**Product**
A folding camera quadcopter with a three-axis gimbal, for hobby and travel film-makers who carry it in a day bag and fly from wherever they stop.

**Market**
- 30,000 a year
- Middle price: cost matters, but it must not feel like a toy

**Size and mass**
- 600 g at most, ready to fly
- Folded, propeller blades not counted: within 135 x 190 x 75 mm

**Flight**
- 33 minutes' hover on one battery pack, drawing about 84 W
- Full thrust at least twice the weight, for gusts
- Must hold its place low over the ground, and see obstacles ahead and behind

**Camera**
- 4K video, steadied through 30° each way in yaw and roll
- Tilts from straight down to 30° above level

**Handling**
- Arms unfold by hand, without tools, and stay open in flight
- The pack changes by hand, without tools
- An arm survives a 30 N push by hand on its motor
- Any one landing point survives 20 N upward in a hard landing

**Must fit**
- Our 14.4 V (nominal) charger range
- A USB-C plug with an overmould up to 12.35 x 6.5 mm
- A microSD card, 15 x 11 x 1 mm

**Environment and standards**
- Outdoors in dry weather, 0 to 40 °C
- Pack to pass the UN 38.3 transport tests

**Making**
We are a consumer-electronics firm with our own moulding and assembly. Suppliers cover machining, presswork, casting, forging, extrusion, powder metal, composites, rubber, springs, circuit boards, finishing and bought electronics.

# The design

**What the limits ask for**

At 600 g the aircraft weighs 5.9 N, so each rotor lifts 1.47 N in hover and must reach about 3 N. Full thrust is set at 3.3 N a rotor. For 33 minutes at 84 W the pack must hold 46 Wh. The arms see their worst load on the ground: 30 N on a motor 79 mm from its hinge is 2.4 N m, nine times the moment of full thrust.

**Rotors as large as their spacing allows**

Hover power falls as the discs grow. Blades 156.4 mm across need 33 W in ideal flow at 600 g, which leaves room for real losses within 84 W. With 130 mm propellers the rotors' share would rise from 75 to about 90 W, and the time would fall to about 28 minutes. The rotors stand 160.4 mm apart fore and aft, so 4 mm remains between the discs. They overlap the deck's edges in plan, and the blades pass more than 5 mm above them.

A direct-drive motor of 2,060 rpm/V gives 4.6 mN m an ampere, or 0.037 N m at 8 A.

**Four cells, two by two**

Four 18650 cells in series give 14.4 V x 3.2 Ah = 46 Wh and weigh 188 g. Larger 21700 cells, at about 70 g each, would add some 90 g and break the mass limit. A flat row of four would be 74 mm wide, more than the body. Stacked two by two they take 37 mm, which leaves the body a narrow waist.

**Folding into the waist**

The rear arms fold first, 89.5° forward, and lay their pods in the waist. The cranked front arms then fold 86.5° rearward round them. The front motors end 60.5 mm from the middle, so the folded width is 121 mm. A body that kept its 70 mm shoulder width all along would push everything out by 8 mm a side, to 137 mm, over the limit.

**Hinges that press the arm home**

A friction hinge would hold an arm anywhere, but would not take up play at the stop. Here a spring in each knuckle presses an acetal cam against a steel one. Both ends of the fold lie on the ramps, so the arm is always pushed into its stop. The spring gives 32 N there. With 2 mm of lift over 38° (0.66 rad) that is 0.097 N m before friction; an estimated 0.055 N m reaches the stop, against the motor's 0.037. Driving the arm off its stop takes more than 0.097 N m, since friction then helps. That also exceeds the motor's brief peak of 0.09.

Each 3 mm pin runs from a die-cast aluminium plate below to a glass-filled nylon frame above. The 30 N push becomes a couple of about 185 N over the 13 mm between the knuckle's bearings. No pin is seated in the PC-ABS hull itself.

**Arms, and where the controllers go**

The arms are moulded in PA6-GF30, with a channel open at one side and a cover held by four screws. A closed tube could not release its core past the crank and the pod, and its cables would have to be threaded.

Each speed controller sits in its pod. At full thrust its supply cores carry 4.3 A, where phase leads through the hinge would carry 8 A. One plug with two supply cores and a signal core serves each controller; the front arms carry an antenna lead as well.

**Standing clear of the camera**

The camera's snout swings on an 11 mm radius about an axis 21.8 mm up, so on 3 mm pads under the belly it would clear the ground by less than 5 mm. Folding nylon legs under the front pods about double that; pads under the body serve the tail. A sprung plunger in each leg rides over a heel on the pod and holds the leg open or shut. The sole's outer edge stands 0.6 mm outboard of the pin, so the aircraft's weight resists folding.

**Gimbal**

Yaw carries roll, and roll carries pitch, each on a direct-drive motor with a hollow shaft through which the leads pass. The motors give 1.5 mN m; the unbalance is estimated at 0.3. Hard stops keep the unpowered gimbal from winding up its leads. The arms of the gimbal are die-cast aluminium, with reamed holes and hollow dowels to centre the motors.

The gimbal hangs on four silicone dampers at an estimated 55 to 60 Hz. The rotors turn at about 143 Hz in hover, so roughly a fifth of their shake should pass.

**Boards, heat and sensors**

The main and power boards stand on a die-cast belly plate, which takes the video processor's heat through a pad. A 15 mm fan moves air over its fins. Plate and boards drop out together after four screws. Side by side, a USB-C plug's overmould and a card would need 23.4 mm of a port 21.7 mm long, so the USB-C socket stands on the main board and the card's socket hangs under it. Stereo cameras look ahead and astern; a flow camera and a range sensor look down through the plate.

**Pack**

The lid and tub are flame-retardant PC-ABS, welded together. A 40 A fuse, switch transistors and a thermistor protect the cells. A latch on each flank needs about 2.5 N at first and 6 N fully pressed, and clicks in on a ramp.

**Processes at 30,000 a year**

This volume pays for moulds, so the shells, arms, covers and blades are injection moulded, with draft and walls mostly of 1.2 to 1.5 mm. The plates and the gimbal's arms are pressure die-cast, then machined at their threads, pin seats and reamed holes, and the yoke on two seats as well. Vent meshes and cell links are stamped. Motors, controllers, cells, cameras, radio, bearings and plugs are bought.

**Assembly and service**

The pack is built, tried and then welded. In the airframe the belly plate goes in before the hinge plates and finished arms, whose harnesses are plugged in from above. Springs and moving cams follow. The frame is laid on, and the hinge pins draw it down. Gimbal, upper boards, decks and propellers come last. A damaged arm means peeling off the rear pads, which hide two deck screws, lifting both decks, unhooking the gimbal and lifting the frame.

**Check against the brief**

- Mass, 600 g: to be tested. The estimate is 579 g without wires and the boards' small components, which leaves 21 g for them, the sleeves, the thicker arm walls and any heavier cells; their masses have still to be summed.
- Folded size: met, about 121 x 172 x 68 mm without blades, against 135 x 190 x 75 mm.
- Hover, 33 minutes at 84 W: missed narrowly. 46.08 Wh / 84 W is 32.9 minutes to an empty pack, and any reserve shortens it. The 84 W is itself yet to be measured. Cells of the same size and current must each deliver at least 11.55 Wh at the hover's 5.8 A (84 W x 0.55 h / 4), plus a landing reserve still to be set; if none can be bought, would a shorter hover do?
- Thrust: to be tested. 13.2 N / 5.9 N is 2.2.
- Position holding, obstacle sensing and 4K video: equipment fitted, performance to be tested.
- Camera movement: met, 35° each way in yaw and roll (30° asked), 111° down (90°) and 45° up (30°). How steady the picture is has to be tested.
- Arms open by hand and stay open: to be tested with the sleeves on, as they stiffen the harness and the margin rests on estimated friction.
- Pack change: no tools needed, as two finger latches free it at 6 N each. The pull of the six-way plug isn't known, so changing it by hand is to be tested.
- 30 N on a motor: missed on the cautious estimate. The front arm's top wall may yield at 28 to 36 N where it meets the pod. The wall there must be thickened until the low figure clears 30 N, by an amount still to be worked out; this would cost mass.
- 20 N on a landing point: to be tested, on legs and rear pads. The leg's 1 mm pin sees 13 MPa in double shear, but bending governs: 10 N x 2.1 mm gives about 210 MPa, which must be checked against the pin's grade.
- 14.4 V: met in voltage, 4 x 3.6 V. The charger's connector must still be matched to the pack's socket.
- USB-C plug and card: met in drawn sizes only. With the plug in its socket, the port of 21.7 x 8.3 mm leaves at least 0.3 mm round the largest overmould. The board can shift 0.2 mm on its screws, so the tolerances must be added up and the port lengthened if they use up the rest. The card, 1 mm thick, enters through the 1.7 mm between the port's sill and the main board; seated, it ends 1.5 mm inside the board's edge, so a fingernail must press it home and release it. How well that works, and how well fingers then grip the card, is to be tested.
- Dry weather outdoors, 0 to 40 °C, and UN 38.3: to be tested, once the heat at 40 °C is worked out.
- Price: not costed; parts, moulds and assembly need a costing at 30,000 a year.

Other weak spots: the frame may yield at about 39 N on a folded arm, the gimbal leads and arm harnesses have no sleeve or grommet, and the roots of the frame's inner walls and of the hull's bay are sharp. Those roots must be rounded, and the gimbal leads sleeved or the edges they pass lined. A supply core chafed bare at the hinge could start a fire or stop a rotor in flight, so each arm harness must have a sleeve there; its fit through the frame's wall and the arm's 4.4 mm slot, which the front harness all but fills, has to be tried. The rear left harness's positive core also runs less than 0.4 mm above the USB-C socket's steel shell, where it could chafe too, so the shell needs insulating tape. The seam behind the pack is 0.55 mm, to clear the lid's gate mark.

I will not release the model below until it has the sleeves, the insulating tape, the rounded roots and the thicker arm wall, and the hover time is settled.

design.py (build123d, millimetres) builds the pieces and their assembly, and ends with product, the parts list, where each made piece names the folder of its shop programs. Its other words: bodies: what moves as one, the first standing still; joins: how the copies of a body hold; joints: a tree, each at 0 in the pose drawn; stops: copies that meet at the end of a range; followers: pushed along until they touch; springs: their two ends; cables: drawn only; order: each copy with the way it comes from, and how far; show: about six seconds of the product at work; yearly: how many are made in a year; spec: the ratings, loads, sizes and flows of such a product; drives: what moves each axis; tools: tool points with their payload; balances: it walks, flies, swims or balances. Part 1 of 4:

FILE: design.py
"""Folding camera quadcopter with a three-axis gimbal. The nose points to -y, the aircraft's left side is +x."""

import math
from functools import cache
from itertools import accumulate
from types import SimpleNamespace

from build123d import *


CUT, KEEP = Mode.SUBTRACT, Mode.INTERSECT
SIDES = (1, -1)
UP, DOWN, AFT, FORE, LEFT, RIGHT = (0, 0, 1), (0, 0, -1), (0, 1, 0), (0, -1, 0), (1, 0, 0), (-1, 0, 0)
DRAFT, SHUT_OFF = 1.0, 3  # the second where the halves of a mould shut on each other
GAP = 0.15  # seam between mouldings
LEAD_IN = 0.3
PILOT = {1.4: 1.1, 1.7: 1.35, 2.2: 1.75}  # cored holes for thread-forming screws
DRILL_POINT = 118
CLEAR = {1.4: 1.6, 1.6: 1.8, 1.7: 1.9, 2: 2.2, 2.2: 2.5}

# ---- Body
WALL, DECK_WALL, BEVEL_DROP = 1.2, 1.5, 2.2
BELLY_Z, KNEE_Z, NECK_Z, FLANK_Z, RIM_Z, SKIN_TOP = 9, 13, 38, 44.4, 44.7, 62
BILGE = (0.23, 0.51)  # how far knee and foot lie on the way from the belly up to the crease
# Half outlines from the nose to the tail: at the rim, under the rim, at the neck of the flank's recess, at the crease below it (with its height), at the foot, the knee and the belly.
OUTLINES = [
    ((0, -85.3), (0, -85.3), (0, -84.6), (0, -83, 26.5), (0, -80.4), (0, -75), (0, -64)),
    ((14, -84.2), (14, -84.2), (13, -83.7), (13, -82.1, 26.5), (13, -79.5), (13, -74.2), (12, -63.5)),
    ((26.1, -81.5), (26.1, -81.5), (23.2, -81.7), (23.5, -80.1, 26.5), (23.7, -77.5), (23.7, -72.4), (23.5, -61.8)),
    ((27.4, -80.3), (27.4, -80.3), (24.3, -80.8), (24.6, -79.2, 26.5), (24.7, -76.6), (24.6, -71.5), (24.1, -61)),
    ((31.5, -70.9), (30.4, -70.9), (29.2, -70.9), (28.6, -70.9, 27), (27.4, -69), (26.2, -65.6), (24.4, -57.8)),
    ((33, -64), (30.9, -64), (30.2, -64), (30.5, -64, 27.5), (28.3, -63), (26.9, -61), (24.4, -55)),
    ((33.9, -58), (31, -58), (30.4, -58), (31.4, -58, 27.5), (29, -58), (27.5, -56.5), (24.5, -52.5)),
    ((34.2, -53), (30.9, -53), (30.3, -53), (31.1, -53, 27.5), (29.4, -53), (27.9, -52.5), (24.5, -50)),
    ((34.5, -48), (30.7, -48), (30, -48), (29.5, -48, 27), (29, -48), (27.9, -48), (24.5, -47)),
    ((34.8, -41), (30.6, -41), (29.9, -41), (30.3, -41, 26.7), (29.4, -41), (28.2, -41), (24.5, -41)),
    ((34.9, -32), (30.8, -32), (30.1, -32), (31, -32, 26.5), (29.8, -32), (28.5, -32), (24.5, -32)),
    ((34.1, -25.5), (30.9, -25.5), (30.2, -25.5), (31.1, -25.5, 26.5), (29.8, -25.5), (28.5, -25.5), (24.4, -25.5)),
    ((31.4, -20.7), (30.8, -20.7), (30.3, -20.8), (31, -20.2, 26.5), (29.7, -18.8), (28.4, -18), (24.2, -17.5)),
    ((29, -17), (28.9, -17), (28.4, -17.2), (28.2, -16.6, 26.5), (27.6, -15.4), (26.6, -14.6), (23.4, -14)),
    ((27.5, -13), (27.5, -13), (27.2, -13.4), (26.9, -12.8, 26.5), (26.6, -11.8), (25.6, -11), (22.9, -10.5)),
    ((27.2, -5), (27.2, -5), (27, -5), (26.7, -5, 26.5), (26.5, -5), (25.5, -5), (22.7, -5)),
    ((27, 8), (27, 8), (26.8, 8), (26.6, 8, 26.5), (26.4, 8), (25.4, 8), (22.6, 8)),
    ((26.9, 19), (26.9, 19), (26.7, 19), (26.5, 17, 26.5), (26.3, 15), (25.4, 14), (22.6, 14)),
    ((27.2, 25), (27.2, 25), (26.9, 24), (26.8, 22, 26.5), (26.6, 19.4), (25.7, 18), (22.7, 18)),
    ((28.3, 28.3), (28.1, 28.3), (27.8, 28), (27.9, 26, 26.5), (27.5, 23), (26.5, 21.2), (23, 21)),
    ((30.2, 31.5), (29.7, 31.3), (29.1, 31.6), (29.7, 29.4, 26.5), (28.6, 26.3), (27.5, 24), (23.3, 24)),
    ((33.4, 38), (29.4, 38), (28.7, 38), (29.5, 38, 26.5), (28.3, 38), (27.2, 38), (23.3, 38)),
    ((34.1, 44), (29.1, 44), (28.4, 44), (29.2, 44, 26.5), (28.1, 44), (27, 44), (23.2, 44)),
    ((34, 52), (28.9, 52), (28.2, 52), (28.5, 52, 27), (27.7, 52), (26.6, 52), (23.1, 51.5)),
    ((33.9, 57), (29.3, 57), (28.8, 57), (30.2, 57, 27.5), (28.4, 57), (26.8, 56.5), (23, 55.5)),
    ((33.7, 62), (30.2, 62), (29.9, 62), (31.4, 62, 27.5), (28.8, 62), (26.8, 60.5), (22.8, 59)),
    ((33.4, 68), (31, 68), (30.6, 68), (31.7, 68, 27), (28.8, 68), (26.4, 65.5), (22.6, 62.5)),
    ((31.8, 75), (30.9, 75), (30, 75), (29.4, 74.6, 24.2), (27.4, 73.4), (24.8, 70.5), (21.2, 66.2)),
    ((27.3, 80.7), (27.1, 80.5), (26.3, 80), (24.7, 78.9, 22.3), (23.2, 76.6), (21, 73.2), (18, 68.6)),
    ((18, 84.2), (18, 84.2), (17.3, 83.2), (15.8, 81.3, 21.7), (15, 78), (13.7, 74.4), (12, 69.7)),
    ((0, 85.3), (0, 85.3), (0, 84.4), (0, 82.3, 21.6), (0, 78.6), (0, 74.8), (0, 70)),
]
CHEEK, CREASES = 2, (8, 12, 20, 23)  # the outlines' rows at which the cheek's edge starts to round, and at which the two recesses of a flank begin and end
SWELL = ((40, 0.2), (42.4, 0.7))  # heights between neck and rim, and how far the skin has swelled out there, as round the lenses
NOSE_LEAN = 2.0  # the brow overhangs the lenses
# The bevel round the deck: half outlines at two heights.
BEVEL_LOW, BEVEL_HIGH = 46, 60
BEVEL = [((28, -98), (5, -98)), ((33.6, -84), (9.2, -84)), ((37.6, -71), (12.4, -71)), ((39.5, -58), (15.6, -58)), ((40, -44), (18.6, -44)),
         ((40, -30), (20, -30)), ((38.6, -22), (20.6, -22)), ((34, -13), (21.7, -13)), ((32.7, -3), (21.8, -3)), ((32.4, 12), (21.4, 12)),
         ((32.8, 23), (20.9, 23)), ((36.6, 33), (19.6, 33)), ((38.6, 43), (18.9, 43)), ((38.8, 58), (17.9, 58)), ((37.6, 72), (16.9, 71)),
         ((31.3, 82.2), (15.4, 76.8)), ((20.3, 86), (10.7, 79)), ((0, 87.3), (0, 79.4))]
# The deck's crown: y, height in the middle, fall over the half width.
CROWN_HALF = 45
CROWN = [(-100, 52.4, 7), (-86, 54.7, 7), (-70, 56.8, 7), (-50, 58.2, 7), (-31, 58.7, 6.6), (0, 58.8, 5.3), (40, 58.3, 3.8), (60, 57.6, 2.4), (82, 56, 1), (96, 54.6, 0.8)]
ARCH_HALF, ARCH_TOP, ARCH_R, ARCH_BACK, ARCH_DRAFT = 21.3, 42, 6, -46.7, 3
LINER, LINER_END, LINER_HOLE = 1.1, -67.6, (14.5, -77)  # the bay's wall, where it ends at the knuckles, and the half width and front edge of the gimbal's opening in its ceiling
ARCH_BEVEL = 0.7
RIM_LANDS = [[(-74, 47.6), (-62, 47.4), (-29, 47.7)], [(38, 47.4), (76, 47.4), (83, 48), (90, 48)]]  # y and height of the flats that blunt the rim under the decks
CHEEK_TIP = [(-78.8, 43), (-77, 26), (-73.8, 18), (-63, 13), (-45, 11.8)]  # the cheeks are hollow behind and above this line
# Arm pockets: the edge beside the open arm, and its angle; the bevelled jamb that the arm folds past, and the wall that carries it on to the knuckle; how far along that wall the harness comes through.
FRONT_POCKET = SimpleNamespace(edge=(29.2, -70.5), flare=-24, jamb=((29, -44.6), (31.6, -40)), wall=((27.7, -45.4), (20.8, -51.5)), notch=6.3)
REAR_POCKET = SimpleNamespace(edge=(27, 77.8), flare=38, jamb=((27.3, 54.8), (29.6, 49.6)), wall=((26.2, 55.5), (19.2, 62.5)), notch=4.1)
POCKET_LOW, POCKET_TOP, POCKET_WALL = 29.5, 44.15, 1
HARNESS_NOTCH = (3.4, 34.3, 39.6)  # width, bottom and top
BULKHEAD = [(20.2, -50.8, -0.9), (16.8, -48.4, 1.2)]  # the bends by which the front pockets' walls meet behind the gimbal
FRONT_EYE, REAR_EYE = (20.9, -83.2, 46.2), (16, 82.7, 34.3)  # mouths of the stereo lenses
EYE_D, EYE_MOUTH, EYE_DEPTH, EYE_SEAT = 5.4, 8.2, 1.7, 2.7
FRONT_SLOT, REAR_SLOTS = (-34.4, -22.3, 22.5), ((29.7, 38.2, 20.9), (39.6, 48.2, 20.9))
TAIL_SLOT = (6, 15, 19.6)
SEAM_WIDE, SEAM_DEEP, SKIRT_SEAM = 0.4, 0.25, 1.1  # grooves in the flanks; the last is the distance of one from the pack's skirt
CORNER_SEAM = (72.5, 76.3, 18.6, 22.4)  # y and z limits of the angle below each rear arm
PIN_HOLES = ((-39.5, 39.5), (50, 39.5))
PORT = (-9, 12.7, 13.9, 22.2)  # y and z limits of the left flap
TAIL_LAMP = (2, 15.3, 51.6, 53.9)
FLAP_BARB, TETHER = 0.5, (7, 2.2, 9)  # the tether's length and width, and the span of its anchor
# The belly plate carries both lower boards and drops out with them: its y limits, and half width and end of its two tongues
BELLY_PLATE, BELLY_TONGUES = (-39.2, 54.6), ((17.5, -44.2), (11.5, 60.2))
BELLY_SCREWS = [(s * x, y) for s in SIDES for x, y in ((14, -41.8), (8, 57.6))]
PADS = [(s * x, y) for s in SIDES for x, y in ((16, 63), (17, -30))]
FRAME_SCREWS = [(s * x, y) for s in SIDES for x, y in ((23.8, -41.2), (9.5, 70))]
FRONT_DECK_SCREWS = [(s * 16, -52) for s in SIDES]
NOSE_SCREWS, NOSE_LUG = [(s * 12.5, -80.3) for s in SIDES], (43.4, 44.6)  # ahead of the gimbal, where a driver passes it; heights of their seat and of the lug's top
STEREO_BAR = (2.3, 1, 2.8)  # set back from the lenses' seats to pass the nose screws; its thickness and height
COMPASS_AT = (0, -81.4, 50.6)  # in the brow, 60 mm from the pack's leads
TAIL_DECK_SCREWS = [(s * 15.4, 64.5) for s in SIDES]

# ---- Inner frame and hinges
PLATE_Z, SILL_Z, FRAME_Z, FRAME_TOP = 27.6, 30, 44.2, 45.8
BAY_Z, BAY_TOP = 20.4, 52.5
KNUCKLE_R, KNUCKLE_BORE, KNUCKLE_Z, KNUCKLE_FLOOR = 7.5, 8.1, 30.1, 31.3
THRUST_WASHER = (5, 3.1, 0.3)  # it carries the spring's thrust close to the pin, and keeps the knuckle off the plate
PIN_D, PIN_HEAD, PIN_THREAD, PIN_PITCH = 3, 6.6, 2, 0.4
PIN_SEAT, PIN_RELIEF, PIN_TIP, PIN_BOSS = 28.4, (2.2, 27.5), 23.7, 23.4  # the thread bites while the spring is still free, and is tightened until the shoulder seats
FIXED_CAM_D, CAM_D, CAM_Z, CAM_LIFT, CAM_LOBES = 8, 7.7, 41.2, 2, (60, 180, 300)  # the fixed cam is also the knuckle's upper journal
CAM_CREST, CAM_RAMP, CAM_INNER = 11, 38, 2.5  # degrees of each lobe's top and of each of its ramps, and the lobes' inner radius
CAM_FLAT = CAM_D / 2 - 0.4  # keeps the gate's mark clear of the knuckle's bore
CAM_EARS = (100, 260)  # not quite opposite, so that the sliding cam fits one way only
CAM_THICK, CAM_EAR, CAM_KEY = 1.5, (2, 5.2), (2.25, 1.2, 1.5)  # the key: flats, corner radius, height
KEY_PRESS = 0.02  # a side, in the frame
LUG_FROM, LUG_TO, LUG_R, LUG_HIGH = 130, 180, 5.25, 2.8
# 32 N at the stops and 54 on the crests. After friction the cams press an arm home with 0.055 N m, against the motor's 0.037, and folding it takes 0.25.
HINGE_SPRING = SimpleNamespace(wire=1.0, outer=7.4, coils=3, free=10.6, fitted=8.1)

# ---- Arms. Each is drawn as the front left one stands; the rear arms are turned half a turn.
ARM_LOW, RIDGE_Z, ARM_TOP, ARM_WALL = 27.2, 35.4, 44, 1.3
ARM_COVE = 0.6  # under the top wall, in the cable channel
POD_D, POD_WALL, SEAT_DEPTH, SEAT_THICK = 18.2, 1.3, 2.2, 1.6
CORING_D = 2.2
# path: centres and radii of the bends of the ridge line (negative where hollow), and how far the top and the bottom stand in from it.
# ramps: where the underside rises. seam: the cover's inner face. slot: outer end, height and width of the wire slot.
# channel: x, y of its floor, height of its lower wall; coring: a hole that thins the root
FRONT = SimpleNamespace(
    hinge=(25.6, -59.6), pod=(101.8, -80.2), seat=51.4, pod_low=ARM_LOW, fold=86.5,
    path=[(55.6, -38.6, 40, 1.7, 2.2), (74.9, -72, 15, 2, 2.3), (92.6, -90.6, -4, 1.9, 2.2), (101.8, -80.2, 8.6, 1.8, 2),
          (90.8, -73.5, -4, 1.2, 1.2), (76.4, -65.5, -12, 1.2, 1.2), (47.4, -48.9, -15, 1.2, 1.2)],
    seam=[(31.6, -57.8), (40.3, -64.6), (74.2, -79.6), (95.6, -79.6)],
    channel=[(31.6, -69.5, 31.3), (38.4, -72.8, 31.3), (46, -75.7, 28.5), (73, -85.2, 28.5), (95.6, -85, 28.5)],
    ramps=[[(10, 20), (66, 20), (38, KNUCKLE_Z), (10, KNUCKLE_Z)]], slot=(37, 37, 4.4), coring=(29, -66.2),
    screws=[(38.6, -61.5, 33.2), (38.6, -61.7, 40.8), (87.8, -78.1, 31.4), (87.8, -78.3, 40.8)])
REAR = SimpleNamespace(
    hinge=(25, -68.8), pod=(103, -80.2), seat=51, pod_low=34.4, fold=89.5,
    path=[(49, -42.4, 40, 1.6, 2), (90.6, -88.8, -6, 1.3, 1.6), (103, -80.2, 8.6, 1.4, 1.6),
          (94.4, -70.2, -4, 1.3, 1.3), (42.4, -62.1, -10, 1.2, 1.2)],
    seam=[(31.6, -69), (38.8, -74.3), (96.8, -76.8)],
    channel=[(31.6, -77, 31.3), (38.4, -79.2, 31.3), (46, -80.4, 28.5), (84, -81, 28.5), (93.6, -81.2, 35.7), (96.8, -81.6, 35.7)],
    ramps=[[(10, 20), (66, 20), (38, KNUCKLE_Z), (10, KNUCKLE_Z)], [(80, 23.4), (120, 23.4), (120, 34.6), (94.8, 34.6)]], slot=(35, 37, 4.4), coring=(28.8, -75),
    screws=[(36.8, -70.9, 33.2), (36.8, -71.1, 40.8), (88.2, -74.1, 34.5), (88.2, -74.8, 40.8)])
MOTOR_PCD, MOTOR_SCREWS = 11, (0, 120, 240)
CAP_PCD, CAP_SCREWS, CAP_THICK, CAP_FLAT, ESC_RISE = 11.4, (60, 300), 1.2, 7.2, 4.2
LEG_PIVOT, LEG_PIN, LEG_LUG, LEG_FOLD = (110.5, 24.1), (1, 8), (1.4, 4), 90  # the lug's radius and width
# The leg from its sole up: height, inner face, outer face, half width.
LEG = [(0, 107.9, 111.1, 3.95), (0.3, 107.6, 111.45, 4.35), (1.1, 107.5, 111.75, 4.6), (12.5, 107.8, 112.55, 5.2), (24.1, 108.1, 112.85, 5.65),
       (34.4, 108.3, 112.55, 5.6), (35.6, 108.3, 112.35, 5.4), (36.3, 108.3, 112, 5), (36.6, 108.3, 111.55, 4.4)]
LEG_SEAM, LEG_COVER_TOP, LEG_ROUND, LEG_GAP = LEG_PIVOT[0], 25.9, 0.6, 0.2  # leg and cover meet on the pin, and shut it in
LEG_GUSSET = (106.4, 15, 22.2, 1.7)  # its crest, foot, top and half width; it covers the antenna's lead
LUG_SHOULDER, LUG_TOP = 26.6, (111.05, RIDGE_Z + 0.3)  # the rib over the lug runs out into the pod between these
# A sprung plunger in the leg rides over the lug's heel, as in a pocket knife, and presses the leg open or shut.
LEG_HEEL = (1.1, 1.2, 0.3)  # how far its centre lies inboard of the pin and under it, and its radius
PLUNGER, PLUNGER_PIP, PLUNGER_PLAY, PLUNGER_TRAVEL = (2.6, 6.2, 3.4), 1.2, 0.2, (-0.2, 0.5)
PLUNGER_X, PLUNGER_TOP = LEG_SEAM, LEG_PIVOT[1] - LEG_HEEL[1] - LEG_HEEL[2]
# Two springs give 23 N: with friction it takes 40 N mm, or 1.7 N at the sole, to start the leg folding. The sole reaches outboard of the pin, so weight keeps it open.
LEG_SPRING, LEG_SPRING_Y = SimpleNamespace(wire=0.45, outer=2.5, coils=8, free=8.4, fitted=6.5), 1.8
LEG_SEAT = PLUNGER_TOP - PLUNGER[2] - LEG_SPRING.fitted
ANTENNA_ROOM, ANTENNA_X = (3, 2.2, LEG_SEAT - WALL), (109, 111)  # half width, bottom and top; inner and outer floor
LEAD_WAY = (0.55, 108.1)  # half width and floor of the groove behind the plunger
LEAD_BEND = (19.5, 2)  # from this height the floor curves out through the gusset with this radius, so that the lead passes the lug when the leg is folded

# ---- Motors and propellers
BELL_D, BELL_HIGH, BELL_GAP = 19.4, 13.5, 0.2
BELL_TOP = BELL_GAP + BELL_HIGH
SHAFT_D, BEARING = 3, (3, 7, 3)  # 683 bearings
BEARING_Z = (-1.4, 7.2)
HUB_PILOT = (1.5, 1.5)  # the shaft's end, which centres the hub
PIVOT_R, SLEEVE_D, EYE_OUT, EYE_HIGH = 5.65, 4, 7.6, 5.6
GATE_FLAT = PIVOT_R - EYE_OUT / 2 + 0.35  # keeps the gate's mark on the blade's eye clear of the hub
HUB_WIDE, HUB_Z, HUB_TOP = 8, 5.9, 8.5
PROP_ANGLE, BLADE_SWING = 30, (-98.5, 107)  # a clockwise blade meets the hub's rib at these angles
# radius, leading and trailing edge, their heights over the bell, thickness
BLADE = [(7, -3.3, 3.3, 3.4, 3, 2.2), (11, -4.7, 3.7, 3.7, 2.7, 1.7), (15, -5.7, 5.7, 4, 1.5, 1.5), (19, -6.3, 9.2, 4.4, 0, 1.4), (23, -6.6, 11, 4.5, -0.7, 1.4),
         (29, -6.8, 10.6, 4.6, -0.4, 1.3), (37, -6.7, 9.2, 4.6, 0.5, 1.2), (46, -6.3, 7.7, 4.5, 1.2, 1.1), (56, -5.4, 6.3, 4.3, 1.8, 1.05), (66, -4.3, 4.9, 4.1, 2.3, 1),
         (73, -3.4, 4, 3.9, 2.6, 0.95), (79.5, -2.5, 3.2, 3.8, 2.9, 0.95)]
TIP_R, TIP_ROUND = 78.2, 3.2  # 4 mm between the front and rear discs
AEROFOIL = [(0, 0), (0.02, 0.5), (0.09, 0.88), (0.25, 1), (0.5, 0.95)]  # share of the chord, and of the thickness there
TRAILING_EDGE, BLADE_WALL, BLADE_TAPER = 0.3, 0.85, 0.9  # the section keeps the wall that the mould fills until this short taper

# ---- Gimbal
EYE_Z, PITCH_Y, YAW_Y = 21.8, -72, -68
YAW_SWING, PITCH_DOWN = 35, 111.1
OVERTRAVEL = 5  # hard stops this far past the controller's limits keep the unpowered gimbal from winding up its leads
YAW_PEG = (10.6, 2.4, 0.3)  # it stands on the yaw arm and runs in a slot of the base: its distance from the axis, its diameter and its play
PITCH_LUG = (1.2, 3.2, 5.1, 2.8)  # the camera's snout meets one each way on the yoke: half width, limits above or below the axis, and length
DRUM_D, DRUM_LONG, DRUM_PCD, DRUM_SPLIT = 12.8, 6.6, 6.2, 3.4
DRUM_BORE, CUP_SPIGOT, REAM_STOCK = 2.8, 9.5, 0.2  # the bore passes a lead's plug endwise
DOWEL_D, DOWEL_LONG, DOWEL_PRESS, DOWEL_SEAT = 3.5, 2.4, 0.02, (3.53, 1.4)  # a hollow dowel centres each motor face and the trunnion
CAMERA_HALF, SNOUT, CAMERA_FRONT, CAMERA_BACK = 9, (13.4, 12.6), -81, -65.6
CAMERA_FACE = CAMERA_FRONT + 1.6  # the module's seat
YOKE_IN, YOKE_Y, GIMBAL_WALL = CAMERA_HALF + DRUM_LONG, -60.5, 1.6
YOKE_BEND, YOKE_STOCK, YOKE_STEP = 4.5, 0.4, PITCH_Y + DRUM_D / 2 + 0.4  # the cheeks are milled back to this step
YAW_ARM_Z, BASE_Z, BASE_THICK, YAW_LEAD = 35.2, 39, 1.3, (0, YAW_Y + 4.8)
YAW_FACE, ROLL_FACE = YAW_ARM_Z + GIMBAL_WALL + DRUM_LONG, YOKE_Y + GIMBAL_WALL + DRUM_LONG
# Reamed holes: mouth, way, depth and size. Both cheeks of the yoke are reamed in one pass, and both sides of the camera case in one jig
BASE_HOLES = [((0, YAW_Y, YAW_FACE + BASE_THICK), DOWN, 2, DOWEL_D)]
YAW_ARM_HOLES = [((0, YAW_Y, YAW_ARM_Z + GIMBAL_WALL), DOWN, 2, DOWEL_D), ((0, ROLL_FACE + GIMBAL_WALL, EYE_Z), FORE, 2, DOWEL_D)]
YOKE_HOLES = [((0, YOKE_Y + GIMBAL_WALL, EYE_Z), FORE, 2, DOWEL_D), ((YOKE_IN + GIMBAL_WALL, PITCH_Y, EYE_Z), RIGHT, 2 * (YOKE_IN + GIMBAL_WALL) + 0.4, DOWEL_D)]
CAMERA_HOLES = [((CAMERA_HALF, PITCH_Y, EYE_Z), RIGHT, 2, DOWEL_D), ((-CAMERA_HALF, PITCH_Y, EYE_Z), LEFT, 2, CUP_SPIGOT)]
DAMPERS, DAMPER_NECK, DAMPER_WAIST = [(s * 11, y) for s in SIDES for y in (-73.5, -55)], 3, 2
DAMPER_TAIL, DAMPER_SLOT = (1.2, 6), 2.2  # the tail by which its head is pulled through the frame, and the mouth by which it enters the base

# ---- Pack
LID = (-34.2, 59.8, 22.9, 21.2)  # front, rear, half widths there
LID_FLAT = LID[1] - 0.4  # widens the rear seam, so that the gate's mark passes the deck
SKIRT = (-14.8, 24.8, 31)
# The hump: height, half width, front, rear, corner radius.
HUMP = [(55.6, 20.9, -23.6, 58.6, 5), (57.9, 20.2, -22.9, 57.4, 5), (58.6, 18.8, -22.2, 56.1, 4.6), (61.4, 13, -17, 52.2, 2.4), (61.8, 11.4, -15.6, 50.8, 1.6)]
HUMP_ROOM = [(56, 21.5, -24.6, 57.9, 3), (60.5, 12.2, -16.3, 51.6, 1.2)]
LIP_COVE = (18.4, 56.55, 0.9)  # centre and radius of the round between the lip and the hump
LONG_VENTS, VENT_X = ((-13.9, 16), (49.7, 20)), (13.2, 16.3)
END_VENTS = ((-17.3, -20.2, 5.8, 7.2), (52.6, 55.2, 6, 7.2))  # upper and lower edge, half widths there
KEY, KEY_Y, LAMP_Y, LAMPS, LAMP_D, LAMP_PLAY = (11.6, 5.6), -25.7, -31.1, (-7.5, -2.5, 2.5, 7.5), 1.8, 0.12
KEY_DISH = ((-0.5, -0.1), (0.15, 0.9), (2.5, 1.1))  # the bevel round the key: heights over its top, and how far the opening has widened there
KEY_FLANGE, KEY_TOP, PIPE_Z = 56.8, 58.55, 55.8
TUB, TUB_Z, TUB_TOP, TUB_WALL = (20.3, -33.8, 58.4), BAY_Z + WALL, 53.5, 1.1
CELL_D, CELL_PITCH, CELL_LONG, CELL_Y = 18.4, 18.6, 65, -14.5  # 18650 cells
CELL_Z = (TUB_Z + TUB_WALL + CELL_PITCH / 2, TUB_Z + TUB_WALL + CELL_PITCH * 1.5)
CRADLES = (CELL_Y + 10, CELL_Y + CELL_LONG - 10)
LATCH = (-1.6, 10, 36.2, 43.5)  # y and z limits of the button
LATCH_X, LATCH_OUT, LATCH_TRAVEL, SKIRT_IN, KEEPER_Z = 22.5, 29.3, 1.6, 25.4, 27.5
HOOK, HOOK_PLAY = 1.2, 0.3  # how far the hook stands out, and its room under the keeper
HOOK_TIP = (0.5, 24)  # the land and height at which the ramp starts
LATCH_SPRING = SimpleNamespace(wire=0.45, outer=3.8, coils=5, free=7.3, fitted=6.15)  # 2.5 N at rest, 6 N pressed
LATCH_MIDDLE, LATCH_POCKET = (sum(LATCH[:2]) / 2, sum(LATCH[2:]) / 2), LATCH_OUT - 2.3
SPRING_SEAT, SPRING_RAMP = 4.6, 5  # width of the tub's rib that the spring bears on, and length of the ramp that gathers it
MESH_THICK, MESH_HOLE, MESH_PITCH = 0.3, 0.8, 1.3
LONG_MESH, SHORT_MESH = (32, 5.2), (16, 4.6)
LINK_THICK, LINK_WIDE, LINK_LONG, TAB_LONG = 0.2, 8, 26, 13
INSULATOR, INSULATOR_CORNER = (34, 31, 0.25), 3  # fish paper over the links at each end of the cells
TAB_LEAD, TAP_LEAD = 2.5, -6.3  # where the leads leave the tabs and the front link, over the middle of the cells
INSULATOR_HOLES = [(0, 0, 4), (0, TAP_LEAD, 2), *[(s * CELL_PITCH / 2, TAB_LEAD, 3) for s in SIDES]]
THERMISTOR, THERMISTOR_Y = (12, 24, 0.5), CELL_Y + 20  # length, degrees round the cell, thickness

# ---- Boards: half width, y limits, height of the underside, thickness, screws, other holes
MAIN = SimpleNamespace(half=23.6, y=(-16, 54), z=15.6, thick=1.2, screws=[(s * 19.5, y) for s in SIDES for y in (-12.5, 50.5)], holes=[])
POWER = SimpleNamespace(half=25.2, y=(-38.5, -17.5), z=14.4, thick=1.2, screws=[(s * 20, -21.5) for s in SIDES] + [(0, -35.5)], holes=[])
DRIVER = SimpleNamespace(half=18, y=(-78, -58.5), z=48.4, thick=1.0, screws=[(s * 15, -67) for s in SIDES], holes=DAMPERS[::2])
GAUGE = SimpleNamespace(half=18, y=(-32.4, -16.2), z=50.6, thick=1.0, screws=[(s * 14.6, -27.5) for s in SIDES], holes=[])
BOARD_CORNER, BOARD_HOLE = 2.5, 2
SWITCH_TOP, SWITCH_TRAVEL = GAUGE.z + GAUGE.thick + 2.5, 0.25
SENSOR_PAD, SENSOR_Y = (10, 9, 2), 70.6
PLUG_Y = -26.5
PLUG_BLADES = [2.5 * k for k in (-2.5, -1.5, -0.5, 0.5, 1.5, 2.5)]
CHIP, CHIP_Y, CHIP_HIGH = 11, 17, 1.2
CHIP_PAD, CHIP_GAP = 1, 0.75  # the thermal pad, and the gap that squeezes it
BOARD_TAP = (1.6, 3.4, 1.25, 4)  # thread and its depth, drill and its depth
# Where the leads meet the boards.
ON_MAIN = SimpleNamespace(power=(-9.6, -12.5), gimbal=(9.5, -12), receiver=(-13.4, 0.5), compass=(-5.2, 0.5), front=(5.6, 0.6), radio=(14.6, 22.5), rear=(-11.5, 49.5),
                          inertial=(-0.7, 50.5), lamp=(7.4, 50.5), fan=(13.8, 50.5), flow=(17.8, 35), ranger=(-16, 2.5))
ON_POWER = SimpleNamespace(front=(12, -36.9), rear=(23.4, -29.2), link=(-9.6, -19.6))
ON_DRIVER = SimpleNamespace(link=(0, -61.2), camera=(0, -64.8), motors=[(5.6, -75.4), (14, -61.2), (-5.6, -75.4)])
ON_GAUGE = SimpleNamespace(cell_minus=(-15.4, -23.4), cell_plus=(15.4, -23.4), socket=(-0.4, -19.3), taps=(-10.6, -23.6), bus=(10.6, -23.6), thermistor=(-6.3, -23.6))
TAP_PITCH, BUS_PITCH, LEAD_PITCH = 1.7, 1.7, 3.8
HARNESS_SOCKET, HARNESS_PLUG, HARNESS_PITCH = (9, 3.4, 4.5), (7.8, 2.2, 1, 6.8), 2.5  # the plug's length and width, and the heights of its ends over the board
RADIO, RADIO_SOCKET = (14, 13, 1.8), (4.8, -4.6)
USB_Y, CARD_AT = 6.2, (14.2, -1.6)
USB_SOCKET, CARD_SOCKET = (7.3, 8.94, 3.16), (15.2, 14, 1.8)  # length, width and height; the card's hangs under the board
BELLY_EYES = ((38, 4.6), (-5, 4))  # y and size of the windows of the downward camera and the range sensor
GNSS_Z, GNSS_SCREWS = 49, [(s * 11.4, -45) for s in SIDES]
FAN, FAN_AT = (15, 4), (0, 62.5, 18.6)


# ======== Shapes that the pieces are built from


def slope(length, degrees=DRAFT):
    return abs(length) * math.tan(math.radians(degrees))


def polar(radius, degrees, about=(0, 0)):
    return about[0] + radius * math.cos(math.radians(degrees)), about[1] + radius * math.sin(math.radians(degrees))


def rod(start, end, d, d_end=None):
    """A cylinder or cone between two points."""
    way = Vector(end) - Vector(start)
    plane = Plane(start, z_dir=way)
    return Solid.make_cylinder(d / 2, way.length, plane) if d_end in (None, d) else Solid.make_cone(d / 2, d_end / 2, way.length, plane)


def post(at, z_root, z_tip, d, draft=0.6):
    """A boss or core pin along z: d across at its tip, wider at its root."""
    return rod((*at, z_root), (*at, z_tip), d + 2 * slope(z_tip - z_root, draft), d)


def pilot(at, z_mouth, z_end, screw):
    """The cored hole of a thread-forming screw; its size holds at half depth."""
    return post(at, z_mouth, z_end, PILOT[screw] - slope(z_end - z_mouth, 0.6))


def lead_in(at, z, d):
    """The chamfer at the mouth of a bore that opens upward."""
    return rod((*at, z + 0.1), (*at, z - LEAD_IN - 0.2), d + 2 * LEAD_IN + 0.2, d - 0.4)


def brick(x0, x1, y0, y1, z0, z1):
    return Solid.make_box(abs(x1 - x0), abs(y1 - y0), abs(z1 - z0), Plane((min(x0, x1), min(y0, y1), min(z0, z1))))


def spot(axis, level, u, v):
    """A point on a plane square to an axis; u and v are the other two coordinates in the order x, y, z."""
    return Vector({"x": (level, u, v), "y": (u, level, v), "z": (u, v, level)}[axis])


def belt(circles, axis="z", level=0):
    """The closed outline that runs anticlockwise round circles (u, v, r): r is negative in a hollow and 0 at a sharp corner."""
    runs = []
    for (u0, v0, r0), (u1, v1, r1) in zip(circles, circles[1:] + circles[:1]):
        way = math.atan2(v1 - v0, u1 - u0) - math.pi / 2 + math.asin((r0 - r1) / math.hypot(u1 - u0, v1 - v0))
        runs.append((way, *(spot(axis, level, u + r * math.cos(way), v + r * math.sin(way)) for u, v, r in ((u0, v0, r0), (u1, v1, r1)))))
    edges = []
    for (u, v, r), (way_in, _, arrive), (way_out, leave, to) in zip(circles, runs[-1:] + runs, runs):
        if r:
            middle = way_in + math.copysign(((way_out - way_in) * math.copysign(1, r)) % math.tau, r) / 2
            edges.append(Edge.make_three_point_arc(arrive, spot(axis, level, u + r * math.cos(middle), v + r * math.sin(middle)), leave))
        edges.append(Edge.make_line(leave, to))
    return Wire(edges)


def oblong(u0, u1, v0, v1, r, grow=0):
    """The four corner circles of a rounded rectangle."""
    (u0, u1), (v0, v1) = sorted((u0, u1)), sorted((v0, v1))
    out = 0 if r else grow
    return [(u, v, r + grow - out) for u, v in ((u0 + r - out, v0 + r - out), (u1 - r + out, v0 + r - out), (u1 - r + out, v1 - r + out), (u0 + r - out, v1 - r + out))]


def prism(circles, axis, start, end):
    return Solid.extrude(Face(belt([(*c, 0)[:3] for c in circles], axis, start)), spot(axis, end - start, 0, 0))


def stack(axis, *levels):
    """A ruled loft through (level, circles)."""
    return Solid.make_loft([belt([(*c, 0)[:3] for c in circles], axis, level) for level, circles in levels], ruled=True)


def banded(rings, creases):
    """A solid through closed outlines, smooth but for the rings named as creases."""
    ends = (0, *creases, len(rings) - 1)
    bands = [Shell.make_loft(rings[first:last + 1], ruled=last - first == 1) for first, last in zip(ends, ends[1:])]
    return Solid(Shell([Face(rings[0]), *[face for band in bands for face in band.faces()], Face(rings[-1])])).fix()


def block(u0, u1, v0, v1, root, tip, r=0, axis="z", draft=0.6):
    """A drafted block: the given rectangle at its tip, wider at its root."""
    return stack(axis, (root, oblong(u0, u1, v0, v1, r, slope(tip - root, draft))), (tip, oblong(u0, u1, v0, v1, r)))


def round_floor(shape, r):
    return shape.fillet(r, shape.faces().sort_by(Axis.Z)[0].edges())


def sector(about, r0, r1, a0, a1, z0, z1):
    face = Face(Wire.make_polygon([(*polar(r, a0, about), z) for r, z in ((r0, z0), (r1, z0), (r1, z1), (r0, z1))]))
    return Solid.revolve(face, a1 - a0, Axis((*about, 0), (0, 0, 1)))


def turned(profile, about=(0, 0)):
    """A body of revolution about an upright axis, from (r, z) corners."""
    return Solid.revolve(Face(Wire.make_polygon([(about[0] + r, about[1], z) for r, z in profile])), 360, Axis((*about, 0), (0, 0, 1)))


def other_hand(shape, plane=Plane.YZ):
    return shape.mirror(plane)


def both(shape):
    return [shape, other_hand(shape)]


def mirrored(shape, plane=Plane.YZ):
    with BuildPart() as piece:
        add(shape)
        mirror(about=plane, mode=Mode.REPLACE)
    return piece.part


def chords(points):
    return [0, *accumulate(math.dist(a, b) for a, b in zip(points, points[1:]))]


def whole(half):
    """A half outline that ends on the middle line, and its mirror image on the way back."""
    return [*half, *[(-x, *rest) for x, *rest in half[-2::-1]]]


# ======== The body's skin


def hull_ring(half, creased=True):
    """One level of the hull through a half outline: the nose, on each side the cheek's round and the runs between the creases, and the tail."""
    rim, ends = [row[0] for row in OUTLINES], (CHEEK + 1, *CREASES)
    flanks = Edge.make_spline(whole(half[ends[0]:]), parameters=chords(whole(rim[ends[0]:])))

    def run(rows, across=list):
        points = across(half[rows])
        ways = None if creased else [flanks.tangent_at(Vector(p)) for p in (points[0], points[-1])]
        return Edge.make_spline(points, ways, parameters=chords(across(rim[rows])))

    nose = Edge.make_spline(whole(half[CHEEK::-1]), parameters=chords(whole(rim[CHEEK::-1])))
    side = [run(slice(first, last + 1)) for first, last in zip(ends, ends[1:])]
    side.append(Edge.make_spline(half[CHEEK:CHEEK + 2], [-(nose % 0), side[0] % 0], parameters=[0, 1]))
    return Wire([nose, *side, run(slice(ends[-1], None), whole), *map(other_hand, side)])


def inset(half, wall):
    """A half outline moved inward."""
    loop, inner = whole([p[:2] for p in half])[:-1], []
    for before, here, after in zip(loop[-1:] + loop, loop[:len(half)], loop[1:]):
        a, b = (Vector(here) - Vector(before)).normalized(), (Vector(after) - Vector(here)).normalized()
        way = (a + b).normalized()
        inner.append((here[0] - way.Y * wall / way.dot(a), here[1] + way.X * wall / way.dot(a)))
    return inner


def levels():
    """The half outlines with their heights, from the belly up."""
    rim, flank, neck, crease, foot, knee, belly = zip(*OUTLINES)
    brow = [(x, y - NOSE_LEAN * (y < -75)) for x, y in inset(rim, -slope(SKIN_TOP - RIM_Z, 0.8))]
    bilge = [[(*p, BELLY_Z + share * (z - BELLY_Z)) for p, (*_, z) in zip(half, crease)] for half, share in zip((belly, knee, foot, [p[:2] for p in crease]), (0, *BILGE, 1))]
    return bilge + [[(*p, z) for p in half] for half, z in ((neck, NECK_Z), (flank, FLANK_Z), (rim, RIM_Z), (brow, SKIN_TOP))]


@cache
def skin():
    """The hull as one solid that runs on above the deck: bilge, recess, swell, overhang and brow meet in creases."""
    *low, neck, flank, rim, brow = levels()
    swell = [[(a[0] + (b[0] - a[0]) * share, a[1] + (b[1] - a[1]) * share, z) for a, b in zip(neck, flank)] for z, share in SWELL]
    return banded([*map(hull_ring, (*low, neck, *swell, flank)), hull_ring(rim, False), hull_ring(brow, False)], (3, 4, 7, 8))


@cache
def hollow(wall=WALL):
    """The room inside the hull. It passes the recesses without following them, so that it widens all the way up."""
    belly, knee, foot, crease, neck, flank, rim, brow = levels()

    def ring(half, depth, rise, creased=True):
        return hull_ring([(x, y, z + rise * wall) for (x, y), (*_, z) in zip(inset(half, depth), half)], creased)

    def drafted(half, ends=69):
        return [(min(x, x1 - slope(NECK_Z - z, 1.3)), y1 if abs(y1) < ends else y, z) for (x, y, z), (x1, y1, _) in zip(half, neck)]

    return Solid.make_loft([ring(drafted(belly, 36), wall / 2, 1), ring(drafted(knee, 36), wall, 0.5), ring(drafted(foot), wall, 0.2), ring(drafted(crease), wall, 0.2), ring(neck, wall, 0.4),
                            ring(flank, wall + 0.05, 1), ring(rim, wall - 0.15, 1, False), ring(brow, wall - 0.4, 1, False)], ruled=True)


@cache
def roof(share=0):
    """All that lies under the crowned deck and its bevel; share 1 lies a wall lower."""
    low, high = (whole(half) for half in zip(*BEVEL))
    rings = []
    for points, z in ((low, 0), (low, BEVEL_LOW), (high, BEVEL_HIGH)):
        curve = Edge.make_spline([Vector(x, y, z - share * BEVEL_DROP) for x, y in points], parameters=chords(low))
        rings.append(Wire([curve, Edge.make_line(curve @ 1, curve @ 0)]))
    arches = []
    for y, z, fall in CROWN:
        z -= share * DECK_WALL
        arch = Edge.make_spline([Vector(s * CROWN_HALF, y, z - fall * s * s) for s in (-1, 0, 1)], parameters=[0, 1, 2])
        arches.append(Wire([arch, *Wire.make_polygon([arch @ 1, (CROWN_HALF, y, -5), (-CROWN_HALF, y, -5), arch @ 0], close=False).edges()]))
    with BuildPart() as under:
        add(Solid.make_loft(rings, ruled=True))
        add(Solid.make_loft(arches), mode=KEEP)
    return under.part


def skirt_outline(grow):
    y0, y1, low = SKIRT
    return [(y, z, 2 + grow) for y, z in ((y0 + 4, low + 2), (y1 - 4.4, low + 2), (y1 - 0.3, 65), (y0 + 1, 65))]


@cache
def lid_room(grow=0):
    """What the pack's lid takes out of the body: its plan in the deck, and the skirts across the waist."""
    front, rear, wide, narrow = LID
    plan = [(wide - 4, front + 4.3, 4), (narrow - 3.5, rear - 3.8, 3.5), (0, rear - 3.5, 3.5), (3.5 - narrow, rear - 3.8, 3.5), (4 - wide, front + 4.3, 4), (0, front + 4, 4)]
    with BuildPart() as room:
        add(prism([(x, y, r + grow) for x, y, r in plan], "z", 50, 66))
        add(prism(skirt_outline(grow), "x", -45, 45))
    return room.part


def arch(grow=0):
    """The gimbal's bay, open to the front and below."""
    spring, top = ARCH_TOP - ARCH_R, ARCH_TOP + grow
    foot, back = ARCH_HALF + grow + slope(spring, ARCH_DRAFT), ARCH_BACK + grow + slope(PLATE_Z, ARCH_DRAFT)
    with BuildPart() as bay:
        add(prism([(-foot, 0), (foot, 0), *[(s * (ARCH_HALF - ARCH_R), spring, ARCH_R + grow) for s in SIDES]], "y", -95, -40))
        add(prism([(-96, -1), (back, -1), (back - slope(top + 2, ARCH_DRAFT), top + 1), (-96, top + 1)], "x", -30, 30), mode=KEEP)
    return bay.part

def arch_bevel(edges):
    """Breaks the bay's edge round the brow and down both cheeks; it runs out at the belly."""
    mouth, steps, sections = Wire([edge for edge in edges if edge.center().Z > BELLY_Z + 1]), 28, []
    for k in range(steps + 1):
        at, size = mouth @ (k / steps), ARCH_BEVEL * min(k - 0.5, steps - k - 0.5, 1)
        inward = (Vector(math.copysign(min(abs(at.X), ARCH_HALF - ARCH_R), at.X), at.Y, min(at.Z, ARCH_TOP - ARCH_R)) - at).normalized()
        out = (mouth % (k / steps)).cross(inward).normalized() * math.copysign(1, (mouth @ 0).X)
        sections.append(Wire.make_polygon([at + inward * a + out * b for a, b in ((1, -1 - size), (-1 - size, 1), (1, 1))]))
    return Solid.make_loft(sections)


def liner():
    """The bay's walls and ceiling. Behind the cheeks they end under the hinge plate."""
    half, front = LINER_HOLE
    with BuildPart() as walls:
        add(arch(LINER))
        add(prism([(LINER_END + 0.3, PLATE_Z), (-30, PLATE_Z), (-30, 50), (LINER_END - 0.1, 50)], "x", -30, 30), mode=CUT)
        add(block(-half, half, front, -60, 50, ARCH_TOP - 1, 2), mode=CUT)
        tip = prism([(-90, 5), (CHEEK_TIP[-1][0], 5), *CHEEK_TIP[::-1], (-90, CHEEK_TIP[0][1])], "x", ARCH_HALF - 2, 34)
        add(both(tip))
    return walls.part


def eye(mouth, side):
    """The countersunk bore of a stereo lens."""
    x, y, z = mouth
    out, flare = math.copysign(1, y), (EYE_MOUTH - EYE_D) / EYE_DEPTH
    profile = [(0, -EYE_SEAT - 0.6), (EYE_D / 2, -EYE_SEAT - 0.6), (EYE_D / 2, -EYE_DEPTH), ((EYE_MOUTH + flare) / 2, 1), ((EYE_MOUTH + flare) / 2 + 0.5, 25), (0, 25)]
    return Plane((side * x, y, z), z_dir=(0, out, 0)) * turned(profile)


def slot(u0, u1, v, wide, axis, root, tip):
    return stack(axis, *[(level, [(u, v, wide / 2 + grow) for u in (u0 + wide / 2, u1 - wide / 2)]) for level, grow in ((root, slope(root - tip)), (tip, 0))])


def pocket_mouth(pocket):
    """The left one."""
    (x0, y0), (x1, y1) = pocket.jamb
    way = math.copysign(1, y1 - y0)
    with BuildPart() as mouth:
        add(block(pocket.edge[1] - 1.6 * way, y1, POCKET_LOW, POCKET_TOP, 55, 24, 0.6, "x"))
        add(prism([polar(reach, pocket.flare, pocket.edge) for reach in (-6, 6)] + [(20, pocket.edge[1] - 5 * way)], "z", 20, 50), mode=CUT)
        add(prism([(20, y0 - way * 0.2), (x0, y0), (2 * x1 - x0, 2 * y1 - y0), (20, 2 * y1 - y0)], "z", 20, 50), mode=CUT)
    return mouth.part


def hull_windows(side):
    """What a side slide forms: arm pockets, air slots, and on the left the port."""
    far = side * 55
    cuts = [both(pocket_mouth(pocket))[side < 0] for pocket in (FRONT_POCKET, REAR_POCKET)]
    cuts += [slot(*row, 1.6, "x", far, side * 25) for row in (FRONT_SLOT, *REAR_SLOTS)]
    cuts += [rod((far, y, z), (side * 26, y, z), 1.6, 1) for y, z in PIN_HOLES]
    return cuts + [block(*PORT, far, 22, 0.8, "x")] * (side > 0)


@cache
def flank_seams():
    """The grooves of the left flank: round the pack's skirt, and at the tail's corner."""
    half, (y0, y1, z0, z1) = SEAM_WIDE / 2, CORNER_SEAM
    with BuildPart() as seams:
        add(prism(skirt_outline(SKIRT_SEAM + half), "x", 22, 38))
        add(prism(skirt_outline(SKIRT_SEAM - half), "x", 20, 40), mode=CUT)
        add([brick(22, 38, y1 - half, y1 + half, z0, z1 + half), brick(22, 38, y0, y1, z1 - half, z1 + half)])
        add(Pos(-SEAM_DEEP, 0, 0) * skin(), mode=CUT)
    return seams.part


def nose_windows():
    return [eye(FRONT_EYE, s) for s in SIDES]


def tail_windows():
    x0, x1, z = TAIL_SLOT
    return [eye(REAR_EYE, s) for s in SIDES] + both(slot(x0, x1, z, 1.4, "y", 107, 76))


def belly_room(gap=0):
    """What the belly plate takes out of the hull."""
    y0, y1 = BELLY_PLATE
    tongues = [block(gap - half, half - gap, (y0 + y1) / 2, end - math.copysign(gap, end), BELLY_Z - 1, BELLY_Z + WALL, 2, draft=2) for half, end in BELLY_TONGUES]
    with BuildPart() as room:
        add([block(-40, 40, y0 + gap, y1 - gap, BELLY_Z - 1, KNEE_Z - gap, draft=0 if gap else 1), *tongues])
    return room.part


def belly_holes():
    return [belly_room(), *[post(at, BELLY_Z - 1, 15, PILOT[1.7], 0) for at in BELLY_SCREWS], *[post(at, BELLY_Z - 1, BELLY_Z + WALL + 1, 4, 0) for at in TAIL_DECK_SCREWS]]


def nose_seats():
    return [post(at, ARCH_TOP - 1, NOSE_LUG[0], 3.5) for at in NOSE_SCREWS]


@cache
def make_hull():
    floor, behind_fan = BELLY_Z + WALL / 2, FAN_AT[1] + FAN[1]
    with BuildPart() as inside:
        add(liner())
        add([post(at, floor, PLATE_Z, 4.4) for at in FRAME_SCREWS])
        for (half, end), edge in zip(BELLY_TONGUES, BELLY_PLATE):  # ledges for the belly plate's tongues
            add(block(-half - WALL, half + WALL, edge - math.copysign(1, end), end + math.copysign(WALL, end), floor, BELLY_Z + 2 * WALL))
        add([post(at, floor, 14.6, 3.6) for at in BELLY_SCREWS])
        x, y, z = FRONT_EYE
        add(both(stack("z", *[(level, [(x - 8.4, y - 2.5), (x + 7, y - 2.5), (x + 7, seat), (x - 3.4, seat)]) for level, seat in ((ARCH_TOP - 1, y + EYE_SEAT + 0.05), (56, y + EYE_SEAT - 0.11))])))
        add([block(x - 2.7, x + 2.7, y - 6, y + 2.9, ARCH_TOP - 1, NOSE_LUG[1], 1) for x, y in NOSE_SCREWS])
        x, y, z = COMPASS_AT
        add(both(block(2.6, 3.4, y - 5, y + 2, ARCH_TOP - 1, z)))  # ribs under the compass
        x, y, z = REAR_EYE
        add(both(stack("z", (19, oblong(x - 5.3, x + 3.9, y - EYE_SEAT - 0.2, y + 3, 0)), (z + 4, oblong(x - 5, x + 3.6, y - EYE_SEAT + 0.05, y + 3, 0)))))
        add(block(-6, 6, FAN_AT[1], behind_fan - 0.5, floor, FAN_AT[2] - FAN[0] / 2))
        add(both(block(FAN[0] / 2 - 0.5, 21.5, behind_fan + 0.2, behind_fan + 1.1, floor, PLATE_Z - 0.2)))  # keep the fan's air from turning back
        add([block(x - 0.5, x + 0.5, behind_fan + 0.6, y - 1.5, floor, PLATE_Z - 0.4) for x, y in FRAME_SCREWS[1::2]])  # webs tie the bosses to the walls
        add([block(x + math.copysign(1.5, x), math.copysign(32, x), y - 0.4, y + 0.4, floor, PLATE_Z - 0.4) for x, y in FRAME_SCREWS[::2]])
    with BuildPart() as room:
        add(hollow())
        add(inside.part, mode=CUT)
    with BuildPart() as hull:
        add(skin())
        add(arch(), mode=CUT)
        add(arch_bevel(hull.edges(Select.NEW)), mode=CUT)
        add(room.part, mode=CUT)
        add(roof(1), mode=KEEP)
        add([lid_room(GAP), *[prism([*land, (land[-1][0], SKIN_TOP), (land[0][0], SKIN_TOP)], "x", -40, 40) for land in RIM_LANDS]], mode=CUT)
        add([pilot(at, PLATE_Z + 0.1, PLATE_Z - 8, 2.2) for at in FRAME_SCREWS], mode=CUT)
        add(belly_holes() + nose_seats() + [post(at, NOSE_LUG[1] + 1, ARCH_TOP, CLEAR[1.7], 0) for at in NOSE_SCREWS], mode=CUT)
        add(hull_windows(1) + hull_windows(-1) + nose_windows() + tail_windows(), mode=CUT)
        add(both(flank_seams()), mode=CUT)
    return hull.part


@cache
def deck_skin():
    with BuildPart() as deck:
        add(skin())
        add(roof(), mode=KEEP)
        add(roof(1), mode=CUT)
    return deck.part


def deck(y0, y1, seats):
    with BuildPart() as bosses:
        add([post(at, 62, z, 3.6) for at, z in seats])
        add(roof(0.5), mode=KEEP)
    with BuildPart() as shell:
        add(deck_skin())
        add([lid_room(GAP), brick(-50, 50, y0, y1, 0, 70)], mode=CUT)
        add(bosses.part)
        add([pilot(at, z - 0.1, z + 8, 1.7) for at, z in seats], mode=CUT)
    return shell.part


@cache
def make_front_deck():
    return deck(0, 100, [(at, FRAME_TOP) for at in FRONT_DECK_SCREWS] + [(at, NOSE_LUG[1]) for at in NOSE_SCREWS])


def lamp_window(shrink=0):
    x0, x1, z0, z1 = TAIL_LAMP
    return prism(oblong(x0, x1, z0, z1, 0.8, -shrink), "y", 79, 105)


@cache
def make_tail_deck():
    with BuildPart() as shell:
        add(deck(-100, 0, [(at, FRAME_TOP) for at in TAIL_DECK_SCREWS]))
        add(both(lamp_window()), mode=CUT)
    return shell.part


@cache
def make_left_tail_lens():
    with BuildPart() as lens:
        add(lamp_window(0.04))
        add(Pos(0, -0.15, 0) * roof(), mode=KEEP)
        add(Pos(0, -1.6, 0) * roof(), mode=CUT)
    return lens.part


def make_right_tail_lens():
    return mirrored(make_left_tail_lens())


def make_port_flap():
    y0, y1, z0, z1 = PORT
    (long, wide, span), back, face = TETHER, 24.2, 25.1
    with BuildPart() as catches:  # barbs behind the wall, and a tether whose anchor is wider than the port
        add(prism([(back, z1 - 0.5), (face + 1, z1 - 0.5), (face + 1, z1 + FLAP_BARB), (face - 0.2, z1 + FLAP_BARB), (back, z1)], "y", y0 + 3, y1 - 3))
        add(prism([(back, y1 - 0.5), (face + 1, y1 - 0.5), (face + 1, y1 + FLAP_BARB), (face - 0.2, y1 + FLAP_BARB), (back, y1)], "z", z1 - 3.4, z1 - 1))
        add(brick(back, face, y0 - long, y0 + 0.5, z1 - 1 - wide, z1 - 1))
        add(prism(oblong(y0 - long - 1, y0 - long + 1, z1 - span / 2 - 1, z1 + span / 2 - 1, 0.8), "x", back, face))
        add(hollow(), mode=KEEP)
    with BuildPart() as flap:
        add(block(y0, y1, z0, z1, back, 28, 0.8, "x", 1))
        add(skin(), mode=KEEP)
        add(catches.part)
        add(block(y0 + 1.2, y1 - 1.2, z0 + 1.2, z1 - 1.9, 23, 24.9, 0.5, "x", 1), mode=CUT)
        add(brick(25.6, 31, y0 + 5, y1 - 5.8, z1 - 0.6, z1 + 1), mode=CUT)  # nail notch
    return flap.part


# ======== Inner frame, hinge plates and belly plate


def bay(grow):
    half, y0, y1 = TUB
    levels = [(BAY_Z, grow - 0.05), (FRAME_Z + 0.8, grow + 0.35), (BAY_TOP, grow + 0.15)] if grow else [(TUB_Z, -0.05), (BAY_TOP + 1, 0.35)]
    return round_floor(stack("z", *[(z, oblong(-half, half, y0, y1, 4, out)) for z, out in levels]), WALL / 2 + grow)


def hanging_wall(start, bends, end):
    """Hangs from the frame down to a hinge plate. bends: centres and radii of its middle line, negative to the right."""
    def outline(half):
        return [(*start, half), *[(x, y, half + r) for x, y, r in bends], (*end, half), *[(x, y, half - r) for x, y, r in bends[::-1]]]

    return stack("z", *[(z, outline(POCKET_WALL / 2 + slope(z - SILL_Z, 0.55))) for z in (SILL_Z + 0.1, FRAME_Z + 0.5)])


def in_wall(pocket, shape):
    """Moves a shape from the origin to the harness's notch, with x along the wall."""
    start, end = map(Vector, pocket.wall)
    along = (end - start).normalized()
    return Plane(start + along * pocket.notch, x_dir=along, z_dir=UP) * shape


def notch_tab(pocket):
    """Stands on the hinge plate and closes the notch under the harness."""
    wide, low, _ = HARNESS_NOTCH
    return in_wall(pocket, block(0.2 - wide / 2, wide / 2 - 0.2, -POCKET_WALL / 2, POCKET_WALL / 2, SILL_Z - 0.5, low, draft=1.5))


def hinges():
    return [(s * FRONT.hinge[0], FRONT.hinge[1]) for s in SIDES] + [(s * REAR.hinge[0], -REAR.hinge[1]) for s in SIDES]


def cam_key(play=0):
    """Three flats, one of them toward +x."""
    flat, corner, _ = CAM_KEY
    return [(*polar(2 * (flat - corner), a), corner + play) for a in CAM_LOBES]


def latch_notch():
    y0, y1 = LATCH[0] - 2.4, LATCH[1] + 2.4
    face, top = LATCH_X + 1.3, KEEPER_Z + 2.4
    chamfer = prism([(face - 0.5, top - 0.9), (face, top - 0.9), (face + 0.55, top + 0.1), (face - 0.5, top + 0.1)], "y", y0, y1)
    return [block(TUB[0] - 1, face - slope(KEEPER_Z - HOOK_TIP[1], SHUT_OFF), y0, y1, 60, HOOK_TIP[1] - 0.5, draft=SHUT_OFF), block(TUB[0] - 1, SKIRT_IN + 2, y0 - 0.6, y1 + 0.6, 60, top, draft=SHUT_OFF), chamfer]


@cache
def make_frame():
    half, y0, y1 = TUB
    latch0, latch1 = LATCH[:2]
    (fx, fy), (rx, ry) = hinges()[0], hinges()[2]
    front = [(-17, -74.5, 2.5), (17, -74.5, 2.5), (fx - 0.5, fy - 4, 4), (fx - 0.5, fy + 2, 4), (fx - 1, -37, 4), (1 - fx, -37, 4), (0.5 - fx, fy + 2, 4), (0.5 - fx, fy - 4, 4)]
    rear = [(-26, 55.5, 1.3), (26, 55.5, 1.3), (rx - 1, ry + 1.6, 4.6), (15, 73, 3), (-15, 73, 3), (1 - rx, ry + 1.6, 4.6)]
    (wide, _, high), (jamb_x, jamb_y) = HARNESS_NOTCH, FRONT_POCKET.wall[0]
    with BuildPart() as walls:  # they close the arm pockets and the back of the gimbal's bay
        add(hanging_wall((jamb_x, jamb_y), BULKHEAD + [(-x, y, r) for x, y, r in BULKHEAD[::-1]], (-jamb_x, jamb_y)))
        add(both(hanging_wall(REAR_POCKET.wall[0], [], REAR_POCKET.wall[1])))
        for pocket in (FRONT_POCKET, REAR_POCKET):
            add(both(in_wall(pocket, block(-wide / 2, wide / 2, -0.9, 0.9, SILL_Z - 1, high))), mode=CUT)
    with BuildPart() as frame:
        add([bay(WALL), walls.part])
        add([prism(outline, "z", FRAME_Z, FRAME_TOP) for outline in (front, rear)])
        add([post(at, FRAME_Z + 0.5, SILL_Z, 6.6) for at in FRAME_SCREWS])
        add([post(at, FRAME_TOP - 0.5, DRIVER.z, 3.6) for at in DRIVER.screws] + [post(at, FRAME_TOP - 0.5, GNSS_Z, 3.6) for at in GNSS_SCREWS])
        add(both(block(half + 0.6, SKIRT_IN - 0.6, latch0 - 5, latch1 + 5, FRAME_Z + 0.8, KEEPER_Z)))  # keepers of the pack's latches
        add(bay(0), mode=CUT)
        for cut in latch_notch():
            add(both(cut), mode=CUT)
        add(block(-9.5, 9.5, PLUG_Y - 3.6, PLUG_Y + 3.6, TUB_Z + 1, BAY_Z - 1, 1), mode=CUT)
        add([block(s * 3, s * 14, y, y + 22, TUB_Z + 1, BAY_Z - 1, 3) for s in SIDES for y in (-14, 22)], mode=CUT)
        add([post(at, FRAME_TOP + 1, SILL_Z + WALL, 4.5) for at in FRAME_SCREWS], mode=CUT)
        add([post(at, SILL_Z + 2, SILL_Z - 1, CLEAR[2.2], 0) for at in FRAME_SCREWS], mode=CUT)
        add([post(at, z + 1, FRAME_Z - 1, PILOT[1.7], 0) for places, z in ((DRIVER.screws, DRIVER.z), (GNSS_SCREWS, GNSS_Z)) for at in places], mode=CUT)
        key_hole = stack("z", (FRAME_Z - 0.1, cam_key(LEAD_IN)), (FRAME_Z + 0.2, cam_key(-KEY_PRESS)), (FRAME_TOP + 1, cam_key(-KEY_PRESS)))
        add([Location((x, y, 0), (0, 0, 180 * (x < 0))) * key_hole for x, y in hinges()], mode=CUT)
        with BuildSketch(Plane.XY.offset(FRAME_Z)):
            with Locations((0, YAW_Y)):
                Circle(8.9)
            with Locations((0, -78)):
                Rectangle(10, 6)
            with Locations(*DAMPERS):
                Circle(DAMPER_NECK / 2)
            with Locations(*FRONT_DECK_SCREWS, *TAIL_DECK_SCREWS):
                Circle(CLEAR[1.7] / 2)
            with Locations((0, -39), (0, 63.2)):  # cable ways
                RectangleRounded(9, 4, 1.5)
        extrude(amount=FRAME_TOP - FRAME_Z, mode=CUT)
        add([rod((*at, FRAME_Z - 0.1), (*at, FRAME_Z + 0.6), DAMPER_NECK + 1, DAMPER_NECK - 0.4) for at in DAMPERS], mode=CUT)  # lead-ins
    return frame.part


def point_of(d):
    """The height of a drill's point."""
    return slope(d / 2, 90 - DRILL_POINT / 2)


def drilled(at, z_mouth, z_end, d):
    return turned([(0, z_end - point_of(d)), (d / 2, z_end), (d / 2, z_mouth), (0, z_mouth)], at)
